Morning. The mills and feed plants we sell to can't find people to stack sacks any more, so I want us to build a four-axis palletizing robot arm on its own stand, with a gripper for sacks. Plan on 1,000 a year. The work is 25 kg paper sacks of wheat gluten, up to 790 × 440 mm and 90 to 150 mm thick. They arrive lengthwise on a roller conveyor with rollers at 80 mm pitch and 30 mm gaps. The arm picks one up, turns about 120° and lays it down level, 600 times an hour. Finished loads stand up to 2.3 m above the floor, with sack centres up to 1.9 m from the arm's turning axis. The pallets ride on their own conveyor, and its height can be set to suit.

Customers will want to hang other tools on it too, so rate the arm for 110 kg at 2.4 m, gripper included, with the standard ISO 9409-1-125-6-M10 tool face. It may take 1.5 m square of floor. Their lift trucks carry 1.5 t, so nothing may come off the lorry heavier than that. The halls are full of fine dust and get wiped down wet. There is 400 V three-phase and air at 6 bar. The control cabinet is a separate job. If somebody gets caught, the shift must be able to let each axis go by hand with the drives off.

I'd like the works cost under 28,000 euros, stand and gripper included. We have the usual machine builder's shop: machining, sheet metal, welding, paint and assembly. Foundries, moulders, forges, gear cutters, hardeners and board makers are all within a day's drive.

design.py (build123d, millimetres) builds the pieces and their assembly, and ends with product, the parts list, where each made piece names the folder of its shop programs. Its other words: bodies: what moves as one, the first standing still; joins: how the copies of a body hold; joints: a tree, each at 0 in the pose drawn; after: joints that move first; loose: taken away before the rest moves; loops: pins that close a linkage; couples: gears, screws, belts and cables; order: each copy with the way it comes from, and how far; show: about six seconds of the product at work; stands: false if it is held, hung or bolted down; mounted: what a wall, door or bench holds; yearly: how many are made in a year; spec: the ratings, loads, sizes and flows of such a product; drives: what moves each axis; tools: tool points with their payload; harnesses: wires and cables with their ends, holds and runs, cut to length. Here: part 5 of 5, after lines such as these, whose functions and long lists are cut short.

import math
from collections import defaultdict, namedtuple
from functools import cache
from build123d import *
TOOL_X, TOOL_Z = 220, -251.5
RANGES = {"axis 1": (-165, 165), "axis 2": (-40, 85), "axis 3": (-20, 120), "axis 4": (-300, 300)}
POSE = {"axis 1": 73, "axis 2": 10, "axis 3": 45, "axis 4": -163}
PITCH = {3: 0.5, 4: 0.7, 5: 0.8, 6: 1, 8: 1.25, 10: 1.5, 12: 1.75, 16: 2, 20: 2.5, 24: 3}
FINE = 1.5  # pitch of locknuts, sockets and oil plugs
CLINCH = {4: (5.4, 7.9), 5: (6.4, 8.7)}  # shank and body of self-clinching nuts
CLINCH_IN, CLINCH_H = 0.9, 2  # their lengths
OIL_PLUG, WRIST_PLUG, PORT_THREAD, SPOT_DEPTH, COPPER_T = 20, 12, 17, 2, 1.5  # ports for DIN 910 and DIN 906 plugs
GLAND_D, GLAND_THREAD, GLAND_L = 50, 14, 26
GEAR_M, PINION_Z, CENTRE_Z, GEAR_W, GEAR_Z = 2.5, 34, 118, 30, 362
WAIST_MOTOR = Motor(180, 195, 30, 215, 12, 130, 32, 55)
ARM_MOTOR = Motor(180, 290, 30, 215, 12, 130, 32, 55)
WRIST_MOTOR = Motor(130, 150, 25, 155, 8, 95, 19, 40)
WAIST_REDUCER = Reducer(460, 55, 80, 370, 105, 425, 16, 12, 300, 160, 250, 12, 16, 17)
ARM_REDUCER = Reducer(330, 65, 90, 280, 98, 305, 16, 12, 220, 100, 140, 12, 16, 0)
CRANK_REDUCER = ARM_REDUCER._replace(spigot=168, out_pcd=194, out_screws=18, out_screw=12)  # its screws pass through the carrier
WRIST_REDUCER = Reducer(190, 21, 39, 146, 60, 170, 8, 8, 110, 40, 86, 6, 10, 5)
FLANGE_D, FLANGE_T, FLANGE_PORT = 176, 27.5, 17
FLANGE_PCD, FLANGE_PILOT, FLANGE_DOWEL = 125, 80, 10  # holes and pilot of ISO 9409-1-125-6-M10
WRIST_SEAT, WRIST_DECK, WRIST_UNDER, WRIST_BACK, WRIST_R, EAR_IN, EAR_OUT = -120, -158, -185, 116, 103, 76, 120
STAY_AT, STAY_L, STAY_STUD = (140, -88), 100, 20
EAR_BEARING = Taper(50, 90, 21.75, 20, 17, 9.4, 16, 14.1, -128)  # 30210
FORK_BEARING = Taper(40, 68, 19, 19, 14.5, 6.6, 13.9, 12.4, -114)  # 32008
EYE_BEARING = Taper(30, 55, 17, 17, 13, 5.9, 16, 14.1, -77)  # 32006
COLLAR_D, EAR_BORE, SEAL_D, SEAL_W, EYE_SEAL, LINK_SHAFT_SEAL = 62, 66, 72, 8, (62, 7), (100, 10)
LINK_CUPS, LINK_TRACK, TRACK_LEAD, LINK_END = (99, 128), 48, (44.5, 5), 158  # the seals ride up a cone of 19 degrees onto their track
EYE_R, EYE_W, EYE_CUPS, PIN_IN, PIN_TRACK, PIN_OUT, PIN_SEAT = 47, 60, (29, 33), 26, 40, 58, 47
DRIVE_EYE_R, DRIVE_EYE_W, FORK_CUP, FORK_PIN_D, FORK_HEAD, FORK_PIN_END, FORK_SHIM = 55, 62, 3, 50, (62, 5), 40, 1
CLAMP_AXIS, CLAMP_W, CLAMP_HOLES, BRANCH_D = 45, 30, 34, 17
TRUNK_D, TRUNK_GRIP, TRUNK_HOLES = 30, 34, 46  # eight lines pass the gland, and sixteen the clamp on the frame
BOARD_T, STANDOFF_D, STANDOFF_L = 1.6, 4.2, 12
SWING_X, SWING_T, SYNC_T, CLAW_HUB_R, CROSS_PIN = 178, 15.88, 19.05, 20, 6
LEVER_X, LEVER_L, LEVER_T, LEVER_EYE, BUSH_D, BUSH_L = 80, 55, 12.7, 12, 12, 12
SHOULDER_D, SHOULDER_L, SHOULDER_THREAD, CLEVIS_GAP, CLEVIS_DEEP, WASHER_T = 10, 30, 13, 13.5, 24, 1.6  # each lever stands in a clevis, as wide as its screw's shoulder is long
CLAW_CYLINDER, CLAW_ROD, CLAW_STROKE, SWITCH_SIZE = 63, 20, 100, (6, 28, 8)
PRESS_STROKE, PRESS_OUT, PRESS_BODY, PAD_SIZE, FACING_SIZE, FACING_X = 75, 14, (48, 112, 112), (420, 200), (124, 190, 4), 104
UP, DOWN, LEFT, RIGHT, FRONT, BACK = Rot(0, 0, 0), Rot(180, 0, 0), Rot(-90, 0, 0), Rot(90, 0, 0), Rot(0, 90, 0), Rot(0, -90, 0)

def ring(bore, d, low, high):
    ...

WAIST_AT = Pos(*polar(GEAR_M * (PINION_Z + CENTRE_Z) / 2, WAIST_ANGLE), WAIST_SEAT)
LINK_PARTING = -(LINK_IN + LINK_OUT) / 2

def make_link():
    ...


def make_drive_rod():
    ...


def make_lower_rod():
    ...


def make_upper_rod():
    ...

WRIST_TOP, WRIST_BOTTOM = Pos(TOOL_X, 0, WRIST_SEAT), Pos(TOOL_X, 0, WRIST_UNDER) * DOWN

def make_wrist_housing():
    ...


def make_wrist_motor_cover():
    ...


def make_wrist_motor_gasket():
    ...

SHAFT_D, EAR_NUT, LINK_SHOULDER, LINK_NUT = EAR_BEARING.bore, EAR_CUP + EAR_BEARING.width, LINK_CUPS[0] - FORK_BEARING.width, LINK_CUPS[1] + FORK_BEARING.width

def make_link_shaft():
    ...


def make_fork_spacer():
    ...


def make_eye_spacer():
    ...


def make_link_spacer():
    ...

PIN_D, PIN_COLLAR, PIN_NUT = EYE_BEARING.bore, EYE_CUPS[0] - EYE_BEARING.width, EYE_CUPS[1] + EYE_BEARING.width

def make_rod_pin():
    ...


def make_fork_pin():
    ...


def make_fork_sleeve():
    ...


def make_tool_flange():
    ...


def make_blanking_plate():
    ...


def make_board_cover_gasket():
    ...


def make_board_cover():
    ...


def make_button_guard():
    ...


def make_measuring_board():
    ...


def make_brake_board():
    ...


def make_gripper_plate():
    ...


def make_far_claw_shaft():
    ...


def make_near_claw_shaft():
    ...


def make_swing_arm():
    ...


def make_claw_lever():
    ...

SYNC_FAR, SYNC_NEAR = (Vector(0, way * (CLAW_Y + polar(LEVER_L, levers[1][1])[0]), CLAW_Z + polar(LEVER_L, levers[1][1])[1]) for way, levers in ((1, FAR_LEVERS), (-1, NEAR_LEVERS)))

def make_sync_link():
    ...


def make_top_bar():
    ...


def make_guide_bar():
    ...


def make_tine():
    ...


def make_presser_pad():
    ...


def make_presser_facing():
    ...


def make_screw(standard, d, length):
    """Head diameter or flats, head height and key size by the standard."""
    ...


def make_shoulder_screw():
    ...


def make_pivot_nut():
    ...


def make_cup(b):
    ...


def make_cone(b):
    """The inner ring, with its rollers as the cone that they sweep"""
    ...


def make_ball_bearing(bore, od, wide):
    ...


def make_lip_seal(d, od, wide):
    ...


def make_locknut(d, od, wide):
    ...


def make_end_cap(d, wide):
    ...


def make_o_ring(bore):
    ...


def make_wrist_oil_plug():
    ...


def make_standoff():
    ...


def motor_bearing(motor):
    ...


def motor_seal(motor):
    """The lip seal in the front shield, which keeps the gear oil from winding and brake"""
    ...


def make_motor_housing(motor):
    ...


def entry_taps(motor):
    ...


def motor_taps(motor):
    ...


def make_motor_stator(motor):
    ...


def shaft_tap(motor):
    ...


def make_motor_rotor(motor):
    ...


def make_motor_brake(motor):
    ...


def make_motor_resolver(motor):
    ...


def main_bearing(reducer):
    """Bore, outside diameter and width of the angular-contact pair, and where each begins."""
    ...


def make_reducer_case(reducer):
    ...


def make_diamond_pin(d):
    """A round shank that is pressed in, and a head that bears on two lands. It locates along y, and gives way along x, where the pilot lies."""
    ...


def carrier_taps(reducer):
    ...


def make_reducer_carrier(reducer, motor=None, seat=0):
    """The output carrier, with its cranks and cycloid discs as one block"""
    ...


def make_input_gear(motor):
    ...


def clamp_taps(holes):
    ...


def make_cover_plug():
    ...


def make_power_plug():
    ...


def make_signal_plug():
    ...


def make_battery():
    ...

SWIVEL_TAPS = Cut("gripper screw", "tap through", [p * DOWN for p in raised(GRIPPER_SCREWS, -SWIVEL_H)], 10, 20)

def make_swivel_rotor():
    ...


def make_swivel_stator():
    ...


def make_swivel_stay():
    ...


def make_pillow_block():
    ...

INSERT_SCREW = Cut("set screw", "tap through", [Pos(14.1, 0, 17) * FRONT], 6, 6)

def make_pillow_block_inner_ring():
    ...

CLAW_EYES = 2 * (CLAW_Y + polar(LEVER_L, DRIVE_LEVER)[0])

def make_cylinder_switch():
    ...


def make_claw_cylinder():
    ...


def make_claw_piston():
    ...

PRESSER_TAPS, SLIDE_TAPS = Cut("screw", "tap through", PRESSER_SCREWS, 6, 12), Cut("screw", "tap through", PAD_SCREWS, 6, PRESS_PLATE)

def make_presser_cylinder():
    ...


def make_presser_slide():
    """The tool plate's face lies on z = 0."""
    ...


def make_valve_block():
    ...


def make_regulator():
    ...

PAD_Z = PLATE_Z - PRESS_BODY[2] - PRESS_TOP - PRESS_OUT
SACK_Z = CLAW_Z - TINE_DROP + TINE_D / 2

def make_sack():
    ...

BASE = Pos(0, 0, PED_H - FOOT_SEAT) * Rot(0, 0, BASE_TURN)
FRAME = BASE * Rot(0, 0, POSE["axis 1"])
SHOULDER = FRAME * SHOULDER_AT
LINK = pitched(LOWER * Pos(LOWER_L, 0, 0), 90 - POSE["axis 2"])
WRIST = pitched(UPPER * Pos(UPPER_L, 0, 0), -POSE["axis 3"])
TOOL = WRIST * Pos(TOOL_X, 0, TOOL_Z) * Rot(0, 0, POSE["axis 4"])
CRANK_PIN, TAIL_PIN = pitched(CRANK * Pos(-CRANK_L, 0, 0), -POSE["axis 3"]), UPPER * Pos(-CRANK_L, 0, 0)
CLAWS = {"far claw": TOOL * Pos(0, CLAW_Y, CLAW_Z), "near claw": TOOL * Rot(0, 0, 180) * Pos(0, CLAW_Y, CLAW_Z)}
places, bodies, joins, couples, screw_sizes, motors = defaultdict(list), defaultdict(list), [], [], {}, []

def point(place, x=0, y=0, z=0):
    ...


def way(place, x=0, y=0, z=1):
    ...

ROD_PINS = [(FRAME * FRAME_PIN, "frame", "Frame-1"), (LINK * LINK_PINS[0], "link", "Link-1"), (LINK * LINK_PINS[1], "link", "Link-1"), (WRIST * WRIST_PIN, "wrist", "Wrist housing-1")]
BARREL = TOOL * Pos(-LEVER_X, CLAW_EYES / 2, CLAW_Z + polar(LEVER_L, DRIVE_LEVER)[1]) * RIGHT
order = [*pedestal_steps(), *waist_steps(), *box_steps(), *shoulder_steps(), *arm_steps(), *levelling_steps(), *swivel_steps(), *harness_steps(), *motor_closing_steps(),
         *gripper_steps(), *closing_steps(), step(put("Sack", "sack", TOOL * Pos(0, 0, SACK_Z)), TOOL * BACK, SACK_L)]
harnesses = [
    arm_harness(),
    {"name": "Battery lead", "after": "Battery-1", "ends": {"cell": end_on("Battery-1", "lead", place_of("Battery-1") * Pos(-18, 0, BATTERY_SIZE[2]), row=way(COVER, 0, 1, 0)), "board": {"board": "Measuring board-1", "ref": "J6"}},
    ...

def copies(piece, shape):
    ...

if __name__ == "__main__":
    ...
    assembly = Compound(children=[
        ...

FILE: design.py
        *copies("Ear cap", make_end_cap(EAR_BEARING.od, 10)),  # Ear cap
        *copies("Link shaft", make_link_shaft()),  # Link shaft
        *copies("Link shaft seal", make_lip_seal(LINK_TRACK, *LINK_SHAFT_SEAL)),  # Link shaft seal
        *copies("Wrist housing", make_wrist_housing()),  # Wrist housing
        *copies("Cap screw M6x65", make_screw("ISO4762", 6, 65)),  # Cap screw M6x65
        *copies("O-ring 147x3", make_o_ring(147)),  # O-ring 147x3
        *copies("Wrist reducer case", make_reducer_case(WRIST_REDUCER)),  # Wrist reducer case
        *copies("Wrist reducer carrier", make_reducer_carrier(WRIST_REDUCER, WRIST_MOTOR, WRIST_SEAT - TOOL_Z - FLANGE_T)),  # Wrist reducer carrier
        *copies("Wrist reducer seal", make_lip_seal(*main_bearing(WRIST_REDUCER)[0][:2], 10)),  # Wrist reducer seal
        *copies("Wrist reducer bearing", make_ball_bearing(*main_bearing(WRIST_REDUCER)[0])),  # Wrist reducer bearing
        *copies("Cap screw M8x35", make_screw("ISO4762", 8, 35)),  # Cap screw M8x35
        *copies("Tool flange", make_tool_flange()),  # Tool flange
        *copies("O-ring 10x3", make_o_ring(10)),  # O-ring 10x3
        *copies("Cap screw M10x25", make_screw("ISO4762", 10, 25)),  # Cap screw M10x25
        *copies("Wrist oil plug", make_wrist_oil_plug()),  # Wrist oil plug
        *copies("Wrist motor housing", make_motor_housing(WRIST_MOTOR)),  # Wrist motor housing
        *copies("Wrist motor stator", make_motor_stator(WRIST_MOTOR)),  # Wrist motor stator
        *copies("Wrist motor brake", make_motor_brake(WRIST_MOTOR)),  # Wrist motor brake
        *copies("Wrist motor resolver", make_motor_resolver(WRIST_MOTOR)),  # Wrist motor resolver
        *copies("Wrist motor bearing", make_ball_bearing(*motor_bearing(WRIST_MOTOR))),  # Wrist motor bearing
        *copies("Wrist motor seal", make_lip_seal(*motor_seal(WRIST_MOTOR))),  # Wrist motor seal
        *copies("Wrist motor rotor", make_motor_rotor(WRIST_MOTOR)),  # Wrist motor rotor
        *copies("Wrist reducer input gear", make_input_gear(WRIST_MOTOR)),  # Wrist reducer input gear
        *copies("O-ring 100x3", make_o_ring(100)),  # O-ring 100x3
        *copies("Wrist motor gasket", make_wrist_motor_gasket()),  # Wrist motor gasket
        *copies("Wrist motor cover", make_wrist_motor_cover()),  # Wrist motor cover
        *copies("Drive rod", make_drive_rod()),  # Drive rod
        *copies("Fork bearing cup", make_cup(FORK_BEARING)),  # Fork bearing cup
        *copies("Fork bearing cone", make_cone(FORK_BEARING)),  # Fork bearing cone
        *copies("Fork spacer", make_fork_spacer()),  # Fork spacer
        *copies("Fork shim", ring(FORK_PIN_D + 0.1, FORK_HEAD[0], 0, FORK_SHIM)),  # Fork shim
        *copies("Fork seal", make_lip_seal(FORK_PIN_D, SEAL_D, SEAL_W)),  # Fork seal
        *copies("Fork pin", make_fork_pin()),  # Fork pin
        *copies("Fork sleeve", make_fork_sleeve()),  # Fork sleeve
        *copies("Cap screw M12x40", make_screw("ISO4762", 12, 40)),  # Cap screw M12x40
        *copies("Rod pin", make_rod_pin()),  # Rod pin
        *copies("Cap screw M10x90", make_screw("ISO4762", 10, 90)),  # Cap screw M10x90
        *copies("Eye bearing cup", make_cup(EYE_BEARING)),  # Eye bearing cup
        *copies("Eye bearing cone", make_cone(EYE_BEARING)),  # Eye bearing cone
        *copies("Eye spacer", make_eye_spacer()),  # Eye spacer
        *copies("Eye seal", make_lip_seal(PIN_TRACK, *EYE_SEAL)),  # Eye seal
        *copies("Locknut KM6", make_locknut(PIN_D, 45, 7)),  # Locknut KM6
        *copies("Eye cap", make_end_cap(EYE_BEARING.od, 8)),  # Eye cap
        *copies("Lower rod", make_lower_rod()),  # Lower rod
        *copies("Upper rod", make_upper_rod()),  # Upper rod
        *copies("Link", make_link()),  # Link
        *copies("Link spacer", make_link_spacer()),  # Link spacer
        *copies("Link seal", make_lip_seal(LINK_TRACK, SEAL_D, SEAL_W)),  # Link seal
        *copies("Locknut KM8", make_locknut(FORK_BEARING.bore, 58, 9)),  # Locknut KM8
        *copies("Link cap", make_end_cap(FORK_BEARING.od, 8)),  # Link cap
        *copies("Gripper plate", make_gripper_plate()),  # Gripper plate
        *copies("Far claw shaft", make_far_claw_shaft()),  # Far claw shaft
        *copies("Claw lever", make_claw_lever()),  # Claw lever
        *copies("Cross pin", ring(3.6, CROSS_PIN, -CLAW_HUB_R, CLAW_HUB_R)),  # Cross pin
        *copies("Pillow block", make_pillow_block()),  # Pillow block

        *copies("Pillow block inner ring", make_pillow_block_inner_ring()),  # Pillow block inner ring
        *copies("Set screw M6x6", make_screw("ISO4026", 6, 6)),  # Set screw M6x6
        *copies("Swing arm", make_swing_arm()),  # Swing arm
        *copies("Near claw shaft", make_near_claw_shaft()),  # Near claw shaft
        *copies("Sync link", make_sync_link()),  # Sync link
        *copies("Lever bush", ring(SHOULDER_D + 0.04, BUSH_D, 0, BUSH_L)),  # Lever bush
        *copies("Shoulder screw", make_shoulder_screw()),  # Shoulder screw
        *copies("Pivot washer", ring(8.4, 16, 0, WASHER_T)),  # Pivot washer
        *copies("Pivot nut", make_pivot_nut()),  # Pivot nut
        *copies("Presser cylinder", make_presser_cylinder()),  # Presser cylinder
        *copies("Presser slide", make_presser_slide()),  # Presser slide
        *copies("Valve block", make_valve_block()),  # Valve block
        *copies("Regulator", make_regulator()),  # Regulator
        *copies("Cap screw M5x20", make_screw("ISO4762", 5, 20)),  # Cap screw M5x20
        *copies("Swivel stay", make_swivel_stay()),  # Swivel stay
        *copies("Tool dowel", make_diamond_pin(FLANGE_DOWEL)),  # Tool dowel
        *copies("Swivel rotor", make_swivel_rotor()),  # Swivel rotor
        *copies("Swivel stator", make_swivel_stator()),  # Swivel stator
        *copies("Claw cylinder", make_claw_cylinder()),  # Claw cylinder
        *copies("Claw piston", make_claw_piston()),  # Claw piston
        *copies("Cylinder switch", make_cylinder_switch()),  # Cylinder switch
        *copies("Presser pad", make_presser_pad()),  # Presser pad
        *copies("Presser facing", make_presser_facing()),  # Presser facing
        *copies("Button screw M6x12", make_screw("ISO7380", 6, 12)),  # Button screw M6x12
        *copies("Cap screw M10x30", make_screw("ISO4762", 10, 30)),  # Cap screw M10x30
        *copies("Button screw M5x10", make_screw("ISO7380", 5, 10)),  # Button screw M5x10
        *copies("Guide bar", make_guide_bar()),  # Guide bar
        *copies("Tine", make_tine()),  # Tine
        *copies("Top bar", make_top_bar()),  # Top bar
        *copies("Cap screw M6x35", make_screw("ISO4762", 6, 35)),  # Cap screw M6x35
        *copies("Cap screw M8x40", make_screw("ISO4762", 8, 40)),  # Cap screw M8x40
        *copies("Board cover", make_board_cover()),  # Board cover
        *copies("Standoff", make_standoff()),  # Standoff
        *copies("Button guard", make_button_guard()),  # Button guard
        *copies("Cover plug", make_cover_plug()),  # Cover plug
        *copies("Measuring board", make_measuring_board()),  # Measuring board
        *copies("Brake board", make_brake_board()),  # Brake board
        *copies("Battery", make_battery()),  # Battery
        *copies("Cap screw M3x6", make_screw("ISO4762", 3, 6)),  # Cap screw M3x6
        *copies("Board cover gasket", make_board_cover_gasket()),  # Board cover gasket
        *copies("Button screw M5x12", make_screw("ISO7380", 5, 12)),  # Button screw M5x12
        *copies("Blanking plate", make_blanking_plate()),  # Blanking plate
        *copies("Power plug", make_power_plug()),  # Power plug
        *copies("Signal plug", make_signal_plug()),  # Signal plug
        *copies("Sack", make_sack()),  # Sack
    ])


def made(material, finish, *names):
    return {name: {"folder": name.lower().replace(" ", "_"), "material": material, "finish": finish} for name in names}


def unit(bought, material, finish, parts):
    """A bought unit; parts gives the grams of each of its pieces."""
    return {name: {"bought": bought, "material": material, "finish": finish, "grams": grams} for name, grams in parts.items()}


def tapped(cut):
    return [{"male": False, "d": cut.d, "pitch": PITCH[cut.d], "from": point(p), "to": point(p, z=-cut.depth)} for p in cut.places]


def thread(male, d, pitch, start, end):
    return [{"male": male, "d": d, "pitch": pitch, "from": [0, 0, start], "to": [0, 0, end]}]


def motor_pieces(name, motor, bought, kg):
    shares = (("housing", 0.239), ("stator", 0.4), ("rotor", 0.23), ("brake", 0.1), ("resolver", 0.016), ("bearing", 0.007), ("seal", 0.001))
    parts = unit(bought, "steel", "bright steel", {f"{name} {part}": round(1000 * kg * share) for part, share in shares})
    parts[f"{name} housing"].update(material="aluminium", finish=WHITE, threads=tapped(motor_taps(motor)) + tapped(entry_taps(motor)))
    parts[f"{name} stator"].update(finish="copper")
    parts[f"{name} seal"].update(material="rubber", finish="black rubber")
    parts[f"{name} rotor"].update(threads=tapped(shaft_tap(motor)))
    return parts


def reducer_pieces(name, reducer, bought, kg, gear, gear_grams):
    parts = unit(bought, "steel", "ground steel", {**{f"{name} {part}": round(1000 * kg * share) for part, share in (("case", 0.37), ("carrier", 0.545), ("bearing", 0.04), ("seal", 0.005))}, f"{name} {gear}": gear_grams})
    parts[f"{name} case"].update(finish="bright steel" if reducer is WRIST_REDUCER else WHITE)
    if reducer is not CRANK_REDUCER:
        parts[f"{name} carrier"].update(threads=tapped(carrier_taps(reducer)))
    parts[f"{name} seal"].update(material="rubber NBR", finish="black rubber")
    return parts


def hinge(name, on, moves, place, **more):
    return {"name": name, "type": "hinge", "on": on, "moves": moves, "at": point(place), "axis": way(place), **more}


def axis(name, on, moves, place, **more):
    return hinge(name, on, moves, place, range=[end - POSE[name] for end in RANGES[name]], **more)


WHITE, GREY, IRON, STEEL, ALLOY = "#f0eee6 paint", "#d5d3cd paint", "ductile iron", "mild steel S235", "aluminium 6061-T6"
pieces = {
    **made(STEEL, GREY, "Leg", "Top beam", "Low rail", "Top plate", "Foot plate", "Foot rib", "Gusset plate", "Rest pad"),
    **made(IRON, WHITE, "Base", "Frame", "Lower arm", "Crank", "Upper arm", "Link", "Drive rod", "Lower rod", "Upper rod", "Motor flange"),
    **made("aluminium A356", WHITE, "Wrist housing"),
    **made("aluminium A380", WHITE, "Motor cover", "Wrist motor cover"),
    **made("alloy steel 42CrMo4", "ground steel", "Pivot shaft", "Elbow shaft", "Link shaft", "Rod pin"),
    **made("steel C45", "ground steel", "Fork spacer", "Eye spacer", "Link spacer"),
    **made(ALLOY, WHITE, "Elbow cover"),
    **made("alloy steel 42CrMo4", WHITE, "Fork pin", "Fork sleeve"),
    **made("case-hardening steel 16MnCr5", "ground steel", "Waist pinion"),
    **made("steel C45", "blackened steel", "Tool flange", "Guide sleeve"),
    **made("structural steel S355", WHITE, "Stop pin"),
    **made("steel C45", "zinc steel", "Far claw shaft", "Near claw shaft"),
    **made(STEEL, "zinc steel", "Cable tube", "Claw lever"),
    **made(STEEL, WHITE, "Cable bracket", "Board cover"),
    **made("stainless steel 304", "stainless steel", "Box wall", "Box back", "Box floor", "Box roof", "Connector plate", "Signal plate", "Blanking plate", "Tine"),
    **made(ALLOY, "anodised aluminium", "Gripper plate", "Swing arm", "Top bar", "Guide bar", "Sync link"),
    **made("aluminium 5052-H32", "anodised aluminium", "Presser pad"),
    **made("rubber NBR", "black rubber", "Button guard", "Motor gasket", "Wrist motor gasket", "Board cover gasket", "Box gasket", "Presser facing"),
    **made("FR4", "green", "Measuring board", "Brake board"),
    **motor_pieces("Waist motor", WAIST_MOTOR, "AC servo motor 400 V 6 kW at 3000 rpm, 19 N m at 10 A, 48 N m at 27 A peak, 115 V per 1000 rpm, 3300 rpm at most, with FKM shaft seal, resolver and 24 V brake", 19),
    **motor_pieces("Arm motor", ARM_MOTOR, "AC servo motor 400 V 7.5 kW at 3000 rpm, 24 N m at 15 A, 60 N m at 40 A peak, 97 V per 1000 rpm, 4000 rpm at most, with FKM shaft seal, resolver and 24 V brake", 28),
    **motor_pieces("Wrist motor", WRIST_MOTOR, "AC servo motor 400 V 1.6 kW at 3000 rpm, 5 N m at 3.6 A, 14 N m at 10.5 A peak, 85 V per 1000 rpm, 4500 rpm at most, with FKM shaft seal, resolver and 24 V brake", 8),
    **reducer_pieces("Waist reducer", WAIST_REDUCER, "hollow cycloidal reducer 36:1, 3100 N m, with main bearings and centre gear", 76, "centre gear", 10500),
    **reducer_pieces("Arm reducer", ARM_REDUCER, "cycloidal reducer 185:1, 3900 N m, with main bearings and input gear", 46, "input gear", 650),
    **reducer_pieces("Crank reducer", CRANK_REDUCER, "cycloidal reducer 185:1, 3900 N m, through-bolt carrier, with main bearings and input gear", 45, "input gear", 650),
    **reducer_pieces("Wrist reducer", WRIST_REDUCER, "cycloidal reducer 57:1, 410 N m, with main bearings and input gear", 8, "input gear", 170),
    **unit("taper roller bearing 30210, 50 x 90 x 21.75", "bearing steel 100Cr6", "ground steel", {"Ear bearing cup": 178, "Ear bearing cone": 362}),
    **unit("taper roller bearing 32008, 40 x 68 x 19", "bearing steel 100Cr6", "ground steel", {"Fork bearing cup": 89, "Fork bearing cone": 181}),
    **unit("taper roller bearing 32006, 30 x 55 x 17", "bearing steel 100Cr6", "ground steel", {"Eye bearing cup": 56, "Eye bearing cone": 114}),
    **unit("sealed ball bearing 61840 C4, 200 x 250 x 24", "bearing steel 100Cr6", "ground steel", {"Hub bearing outer ring": 1100, "Hub bearing inner ring": 1600}),
    **unit("sealed ball bearing 61824, 120 x 150 x 16", "bearing steel 100Cr6", "ground steel", {"Gear bearing outer ring": 240, "Gear bearing inner ring": 310}),
    **{name: {"bought": f"rotary shaft seal {size}, type A, nbr", "material": "rubber NBR", "finish": "black rubber", "grams": grams} for name, size, grams in (
        ("Tube seal", "100 x 120 x 12", 80), ("Ear seal", "50 x 72 x 8", 36), ("Link shaft seal", "48 x 100 x 10", 100), ("Link seal", "48 x 72 x 8", 38), ("Fork seal", "50 x 72 x 8", 36), ("Eye seal", "40 x 62 x 7", 26))},
    **unit("locknut KM10, M50 x 1.5", "steel", "blackened steel", {"Locknut KM10": 140}),
    **unit("locknut KM8, M40 x 1.5", "steel", "blackened steel", {"Locknut KM8": 85}),
    **unit("locknut KM6, M30 x 1.5", "steel", "blackened steel", {"Locknut KM6": 43}),
    **unit("sealing end cap VK 90 x 10", "rubber NBR", WHITE, {"Ear cap": 70}),
    **unit("sealing end cap VK 68 x 8", "rubber NBR", WHITE, {"Link cap": 40}),
    **unit("sealing end cap VK 55 x 8", "rubber NBR", WHITE, {"Eye cap": 28}),
    **unit("polyurethane stop block 60 x 50 x 50, 95 Shore A, on a steel back with two holes for M8", "rubber", "#e4dfcf rubber", {"Buffer": 290}),
    **unit("polyurethane stop block 60 x 50 x 25, 95 Shore A, on a steel back with two holes for M8", "rubber", "#e4dfcf rubber", {"Stretch buffer": 205}),
    **unit("shim rings DIN 988 50 x 62, chosen to suit, 1 in all", "steel", "bright steel", {"Fork shim": 8}),
    **unit("slotted machinery shims 100 x 100, slot 32, chosen to suit, 1 in all", "stainless steel 304", "stainless steel", {"Plate shim": 63}),
    **unit("self-lubricating plain bush 10 x 12 x 12, PTFE on bronze", "bronze", "bronze", {"Lever bush": 3.2}),
    **unit("magnetic cylinder switch 24 V PNP, with its slot clip and lead", "PA6", "black plastic", {"Cylinder switch": 4}),
    **unit("cable gland M50x1.5, IP66, with a split insert for eight lines", "brass", "nickel", {"Trunk gland": 240}),
    **unit("hex lock nut M50x1.5, 58 across flats, 6 high", "brass", "nickel", {"Gland nut": 45}),
    **unit("screw plug DIN910 M20x1.5, steel, hexagon head 19", STEEL, "blackened steel", {"Oil plug": 67}),
    **unit("taper screw plug DIN906 M12x1.5, steel, with sealant, hexagon socket 6", STEEL, "zinc steel", {"Wrist oil plug": 6}),
    **unit("flat sealing ring DIN 7603 20 x 24 x 1.5, copper, for M20", "copper", "copper", {"Copper ring": 1.8}),
    **unit("blind press-in spacer M3, 12 long, barrel 4.2", "steel", "zinc steel", {"Standoff": 1.1}),
    **unit("shaft end washer 10.5 x 44 x 7, quenched and tempered, 400 HV", "steel", "blackened steel", {"Pinion washer": 79}),
    **unit("split cable clamp for 32 to 36 mm with tapped foot", "PA6", "black plastic", {"Trunk clamp": 120}),
    **unit("split cable clamp for 16 to 18 mm with tapped foot", "PA6", "black plastic", {"Branch clamp": 90}),
    **unit("rubber-lined P-clip DIN 3016, for 16 mm, band 15, for M6", "steel", "blackened steel", {"Lead clip": 13}),
    **unit("rubber-lined P-clip DIN 3016, for 23 mm, band 15, for M6", "steel", "blackened steel", {"Twin clip": 18}),
    **unit("split rubber cable grommet 50 x 19", "rubber", "black rubber", {"Grommet": 36}),
    **unit("blind rubber grommet for a hole of 16 in 3 mm sheet", "rubber", "black rubber", {"Cover plug": 3}),
    **unit("polyurethane push-in grommet for a bore of 89", "rubber", "black rubber", {"Tube grommet": 20}),
    **unit("split EMC cable gland, IP66, flanged, with gasket, screen contact and a three-hole insert for 12, 5 and 4.6 mm", "aluminium", WHITE, {"Motor gland": 50}),
    **unit("split EMC cable gland, IP66, flanged, with gasket, screen contact and a three-hole insert for 7, 5 and 4.6 mm", "aluminium", WHITE, {"Wrist motor gland": 50}),
    **unit("heavy-duty panel socket, size 16B, modular: 12 poles 830 V 40 A, 8 poles 500 V 16 A, leading PE and screen clamps", "aluminium", "dark grey paint", {"Power socket": 260}),
    **unit("heavy-duty hood plug, size 16B, modular: 12 poles 830 V 40 A, 8 poles 500 V 16 A and leading PE", "aluminium", "dark grey paint", {"Power plug": 380}),
    **unit("circular panel socket M17, 8 poles, thread M20", "brass", "nickel", {"Signal socket": 45}),
    **unit("angled circular plug M17, 8 poles", "brass", "dark grey plastic", {"Signal plug": 80}),
    **unit("circular panel socket M12, 12 poles, thread M20", "brass", "nickel", {"User socket": 40}),
    **unit("push-in bulkhead union, 8 mm tube, thread M20", "brass", "nickel", {"Air inlet": 40}),
    **unit("hex lock nut M20x1.5, 24 across flats, 3 high", "brass", "nickel", {"Socket nut": 5}),
    **unit("lithium backup battery pack 3.6 V 7.2 Ah, not rechargeable, with protection and lead", "ABS", "black plastic", {"Battery": 75}),
    **unit("tool swivel, ISO 9409-1-125, one air way and a 12-way slip ring", "aluminium", "dark grey paint", {"Swivel rotor": 3200, "Swivel stator": 1100}),
    **unit("hexagon standoff M10 x 100, male, stud 20", "steel", "zinc steel", {"Swivel stay": 205}),
    **unit("pillow block UCP204-12, shaft 19.05, 33.3 high, bolts 95 apart", "cast iron", "dark grey paint", {"Pillow block": 590, "Pillow block inner ring": 70}),
    **unit("slotted spring pin ISO 8752 6 x 40, heavy duty", "spring steel", "blackened steel", {"Cross pin": 6}),
    **unit("diamond dowel pin 8 x 18, hardened and ground, shank 8 m6, head 7.98 with lands of 1.2", "steel", "ground steel", {"Carrier dowel": 5}),
    **unit("diamond dowel pin 10 x 18, hardened and ground, shank 10 m6, head 9.98 with lands of 1.2", "steel", "ground steel", {"Tool dowel": 8}),
    **unit("round air cylinder 63 x 100 with a clevis at each end, adjustable air cushions, exhaust throttles and magnet, 1870 N out and 1680 N in at 6 bar", "aluminium", "anodised aluminium", {"Claw cylinder": 1250, "Claw piston": 680}),
    **unit("guided air cylinder 32 x 75 with magnet, 480 N at 6 bar", "aluminium", "anodised aluminium", {"Presser cylinder": 1400, "Presser slide": 1050}),
    **unit("valve block, two 5/2 solenoid valves 24 V DC 2 W with check valves, and four switch inputs", "aluminium", "dark grey paint", {"Valve block": 700}),
    **unit("air pressure regulator G1/4 with 63 mm gauge, 0 to 10 bar", "aluminium", "white plastic", {"Regulator": 320}),
    **unit("sack of wheat gluten, 25 kg", "fabric", "#e9dfd6 plastic", {"Sack": 25000}),
    "Base washer": {"bought": "ISO7089 M24"},
    "Pivot washer": {"bought": "ISO7089 M8"},
    "Pivot nut": {"bought": "ISO7040 M8"},
    "Tube dowel": {"bought": "ISO2338 5x16"},
    **{f"Clinch nut M{d}": {"bought": f"self-clinching nut M{d}, hardened, for stainless sheet up to 90 HRB", "material": "stainless steel 420", "finish": "stainless steel", "grams": 0.7,
                            "threads": thread(False, d, PITCH[d], CLINCH_H, -CLINCH_IN)} for d in CLINCH},
    **{name: {"bought": "ORING " + name.split()[1]} for name in places if name.startswith("O-ring")},
    **{name: {"bought": f"{standard} M{d}x{length}"} for name, (standard, d, length) in screw_sizes.items()},
}
for name, threads in {
    "Locknut KM10": thread(False, SHAFT_D, FINE, 0, 11), "Locknut KM8": thread(False, FORK_BEARING.bore, FINE, 0, 9), "Locknut KM6": thread(False, PIN_D, FINE, 0, 7),
    "Swivel stay": thread(True, 10, PITCH[10], 0, -STAY_STUD), "Standoff": thread(False, 3, PITCH[3], STANDOFF_L, STANDOFF_L - 5),
    "Oil plug": thread(True, OIL_PLUG, FINE, 0, -14), "Wrist oil plug": thread(True, WRIST_PLUG, FINE, 0, -10),
    **dict.fromkeys(("Signal socket", "User socket", "Air inlet"), thread(True, 20, FINE, 0, -18)), "Socket nut": thread(False, 20, FINE, 0, 3),
    "Trunk gland": thread(True, GLAND_D, FINE, 0, -GLAND_THREAD), "Gland nut": thread(False, GLAND_D, FINE, 0, 6), "Swivel rotor": tapped(SWIVEL_TAPS),
    "Pillow block inner ring": tapped(INSERT_SCREW), "Trunk clamp": tapped(clamp_taps(TRUNK_HOLES)), "Branch clamp": tapped(clamp_taps(CLAMP_HOLES)),
    "Presser cylinder": tapped(PRESSER_TAPS), "Presser slide": tapped(SLIDE_TAPS),
}.items():
    pieces[name]["threads"] = threads
pieces["Shoulder screw"] = {"bought": "shoulder screw 10 x 30, M8, ISO 7379, 12.9", "material": "steel", "finish": "blackened steel", "grams": 33, "threads": thread(True, 8, PITCH[8], 0, -SHOULDER_THREAD)}
pieces["Cap screw M12x70"]["finish"] = pieces["Cap screw M12x45"]["finish"] = WHITE
pieces["Sack"]["prop"] = True

product = {
    "name": "Four-axis palletizing robot on a pedestal, with sack gripper",
    "yearly": 1000,
    "pieces": pieces,
    "bodies": dict(bodies),
    # Welds are MIG fillets on the pedestal, and TIG on the connector box. Screws and locknuts are set with threadlocker, which also seals them.
    "joins": joins,
    "joints": [
        # The controller also keeps the angle between the arms within 20 to 160 degrees, and the gripper clear of frame and pedestal
        # With a sack it holds axis 1 to 100 degrees/s and 2.5 rad/s2; with 110 kg it plans starts and stops within the reducers' rated torques
        axis("axis 1", "base", "frame", BASE),
        axis("axis 2", "frame", "lower arm", SHOULDER * LEFT, after={"axis 3": 22.5 - POSE["axis 3"]}),
        axis("axis 3", "frame", "crank", SHOULDER * LEFT, after={"axis 2": 50 - POSE["axis 2"]}),
        hinge("elbow", "lower arm", "upper arm", LINK * LEFT),
        hinge("wrist pivot", "upper arm", "wrist", WRIST * LEFT),
        axis("axis 4", "wrist", "gripper", TOOL),
        hinge("crank pin", "crank", "drive rod", CRANK_PIN * LEFT),
        hinge("link pivot", "upper arm", "link", LINK * Pos(0, LINK_PARTING, 0) * LEFT),
        hinge("frame pin", "frame", "lower rod", ROD_PINS[0][0]),
        hinge("link pin", "link", "upper rod", ROD_PINS[2][0]),
        hinge("centre gear", "frame", "centre gear", FRAME * Pos(0, 0, GEAR_Z)),
        hinge("rotor 1", "frame", "rotor 1", FRAME * WAIST_AT),
        hinge("rotor 2", "frame", "rotor 2", SHOULDER * LEFT),
        hinge("rotor 3", "frame", "rotor 3", SHOULDER * LEFT),
        hinge("rotor 4", "wrist", "rotor 4", WRIST * WRIST_TOP),
        *[hinge(claw, "gripper", claw, place * FRONT) for claw, place in CLAWS.items()],
        hinge("sync pin", "far claw", "sync link", TOOL * Pos(SYNC_FAR) * Pos(LEVER_X, 0, 0) * FRONT),
        hinge("cylinder pin", "far claw", "claw cylinder", BARREL * FRONT),
        {"name": "claws", "type": "slide", "on": "claw cylinder", "moves": "claw piston", "at": point(BARREL), "axis": way(BARREL), "range": [0, CLAW_STROKE]},
        {"name": "presser", "type": "slide", "on": "gripper", "moves": "presser", "at": point(TOOL, z=PAD_Z), "axis": [0, 0, -1], "range": [-PRESS_OUT, PRESS_STROKE - PRESS_OUT]},
        {"name": "sack", "type": "slide", "on": "gripper", "moves": "sack", "at": point(TOOL, z=SACK_Z), "axis": [0, 0, -1], "range": [0, 300], "after": {"claws": CLAW_STROKE}, "loose": True},  # it lies on the tines and drops
    ],
    "loops": [{"between": pair, "at": point(place), "axis": way(place)} for pair, place in (
        (["drive rod", "upper arm"], TAIL_PIN * LEFT), (["lower rod", "link"], ROD_PINS[1][0]), (["upper rod", "wrist"], ROD_PINS[3][0]),
        (["claw piston", "near claw"], BARREL * Pos(0, 0, CLAW_EYES) * FRONT), (["sync link", "near claw"], TOOL * Pos(SYNC_NEAR) * Pos(LEVER_X, 0, 0) * FRONT))],
    "couples": couples,
    "drives": [  # motor x ratio x 0.85. Through the parallelograms, arm and payload ask 2700 N m of axis 2 and 1550 N m of axis 3 at full reach
        {"joint": "axis 1", "by": ["Waist motor stator-1", "Waist motor rotor-1"], "rated": 2000, "peak": 5000, "speed": 145, "brake": True},
        {"joint": "axis 2", "by": ["Arm motor stator-1", "Arm motor rotor-1"], "rated": 3750, "peak": 9000, "speed": 110, "brake": True},
        {"joint": "axis 3", "by": ["Arm motor stator-2", "Arm motor rotor-2"], "rated": 3750, "peak": 9000, "speed": 120, "brake": True},
        {"joint": "axis 4", "by": ["Wrist motor stator-1", "Wrist motor rotor-1"], "rated": 240, "peak": 600, "speed": 400, "brake": True},
        {"joint": "claws", "by": ["Claw cylinder-1", "Claw piston-1"], "rated": 1680, "peak": 1870, "speed": 300},
        {"joint": "presser", "by": ["Presser cylinder-1", "Presser slide-1"], "rated": 390, "peak": 480, "speed": 300},
    ],
    "tools": [{"on": "Tool flange-1", "at": point(TOOL), "payload_kg": 110}],  # the gripper is part of the payload
    "harnesses": harnesses,
    "order": order,
    "show": [
        {"move": {"axis 1": -60, "axis 2": 10, "axis 3": -40, "axis 4": 90}, "seconds": 1.3},
        {"move": {"axis 1": 50, "axis 2": 25, "axis 3": -25, "axis 4": -50}, "seconds": 1.9},
        {"move": {"axis 2": 42, "axis 3": 14}, "seconds": 1.0},
        {"move": {"claws": CLAW_STROKE, "presser": -PRESS_OUT}, "seconds": 0.6},
        {"move": {"sack": 300, "axis 2": 34, "axis 3": 1}, "seconds": 0.8},
    ],
    "stands": False,
    "mounted": [f"Foot plate-{k}" for k in range(1, 5)],  # shimmed level and grouted on sixteen M20 anchors, which stay with the floor
    "spec": {"grams": 1785000, "volts": 400, "mates": [["Tool flange-1", "PCD 125"]]},  # 925 kg of arm; pedestal 800, gripper 35 and sack 25 kg are estimates
}
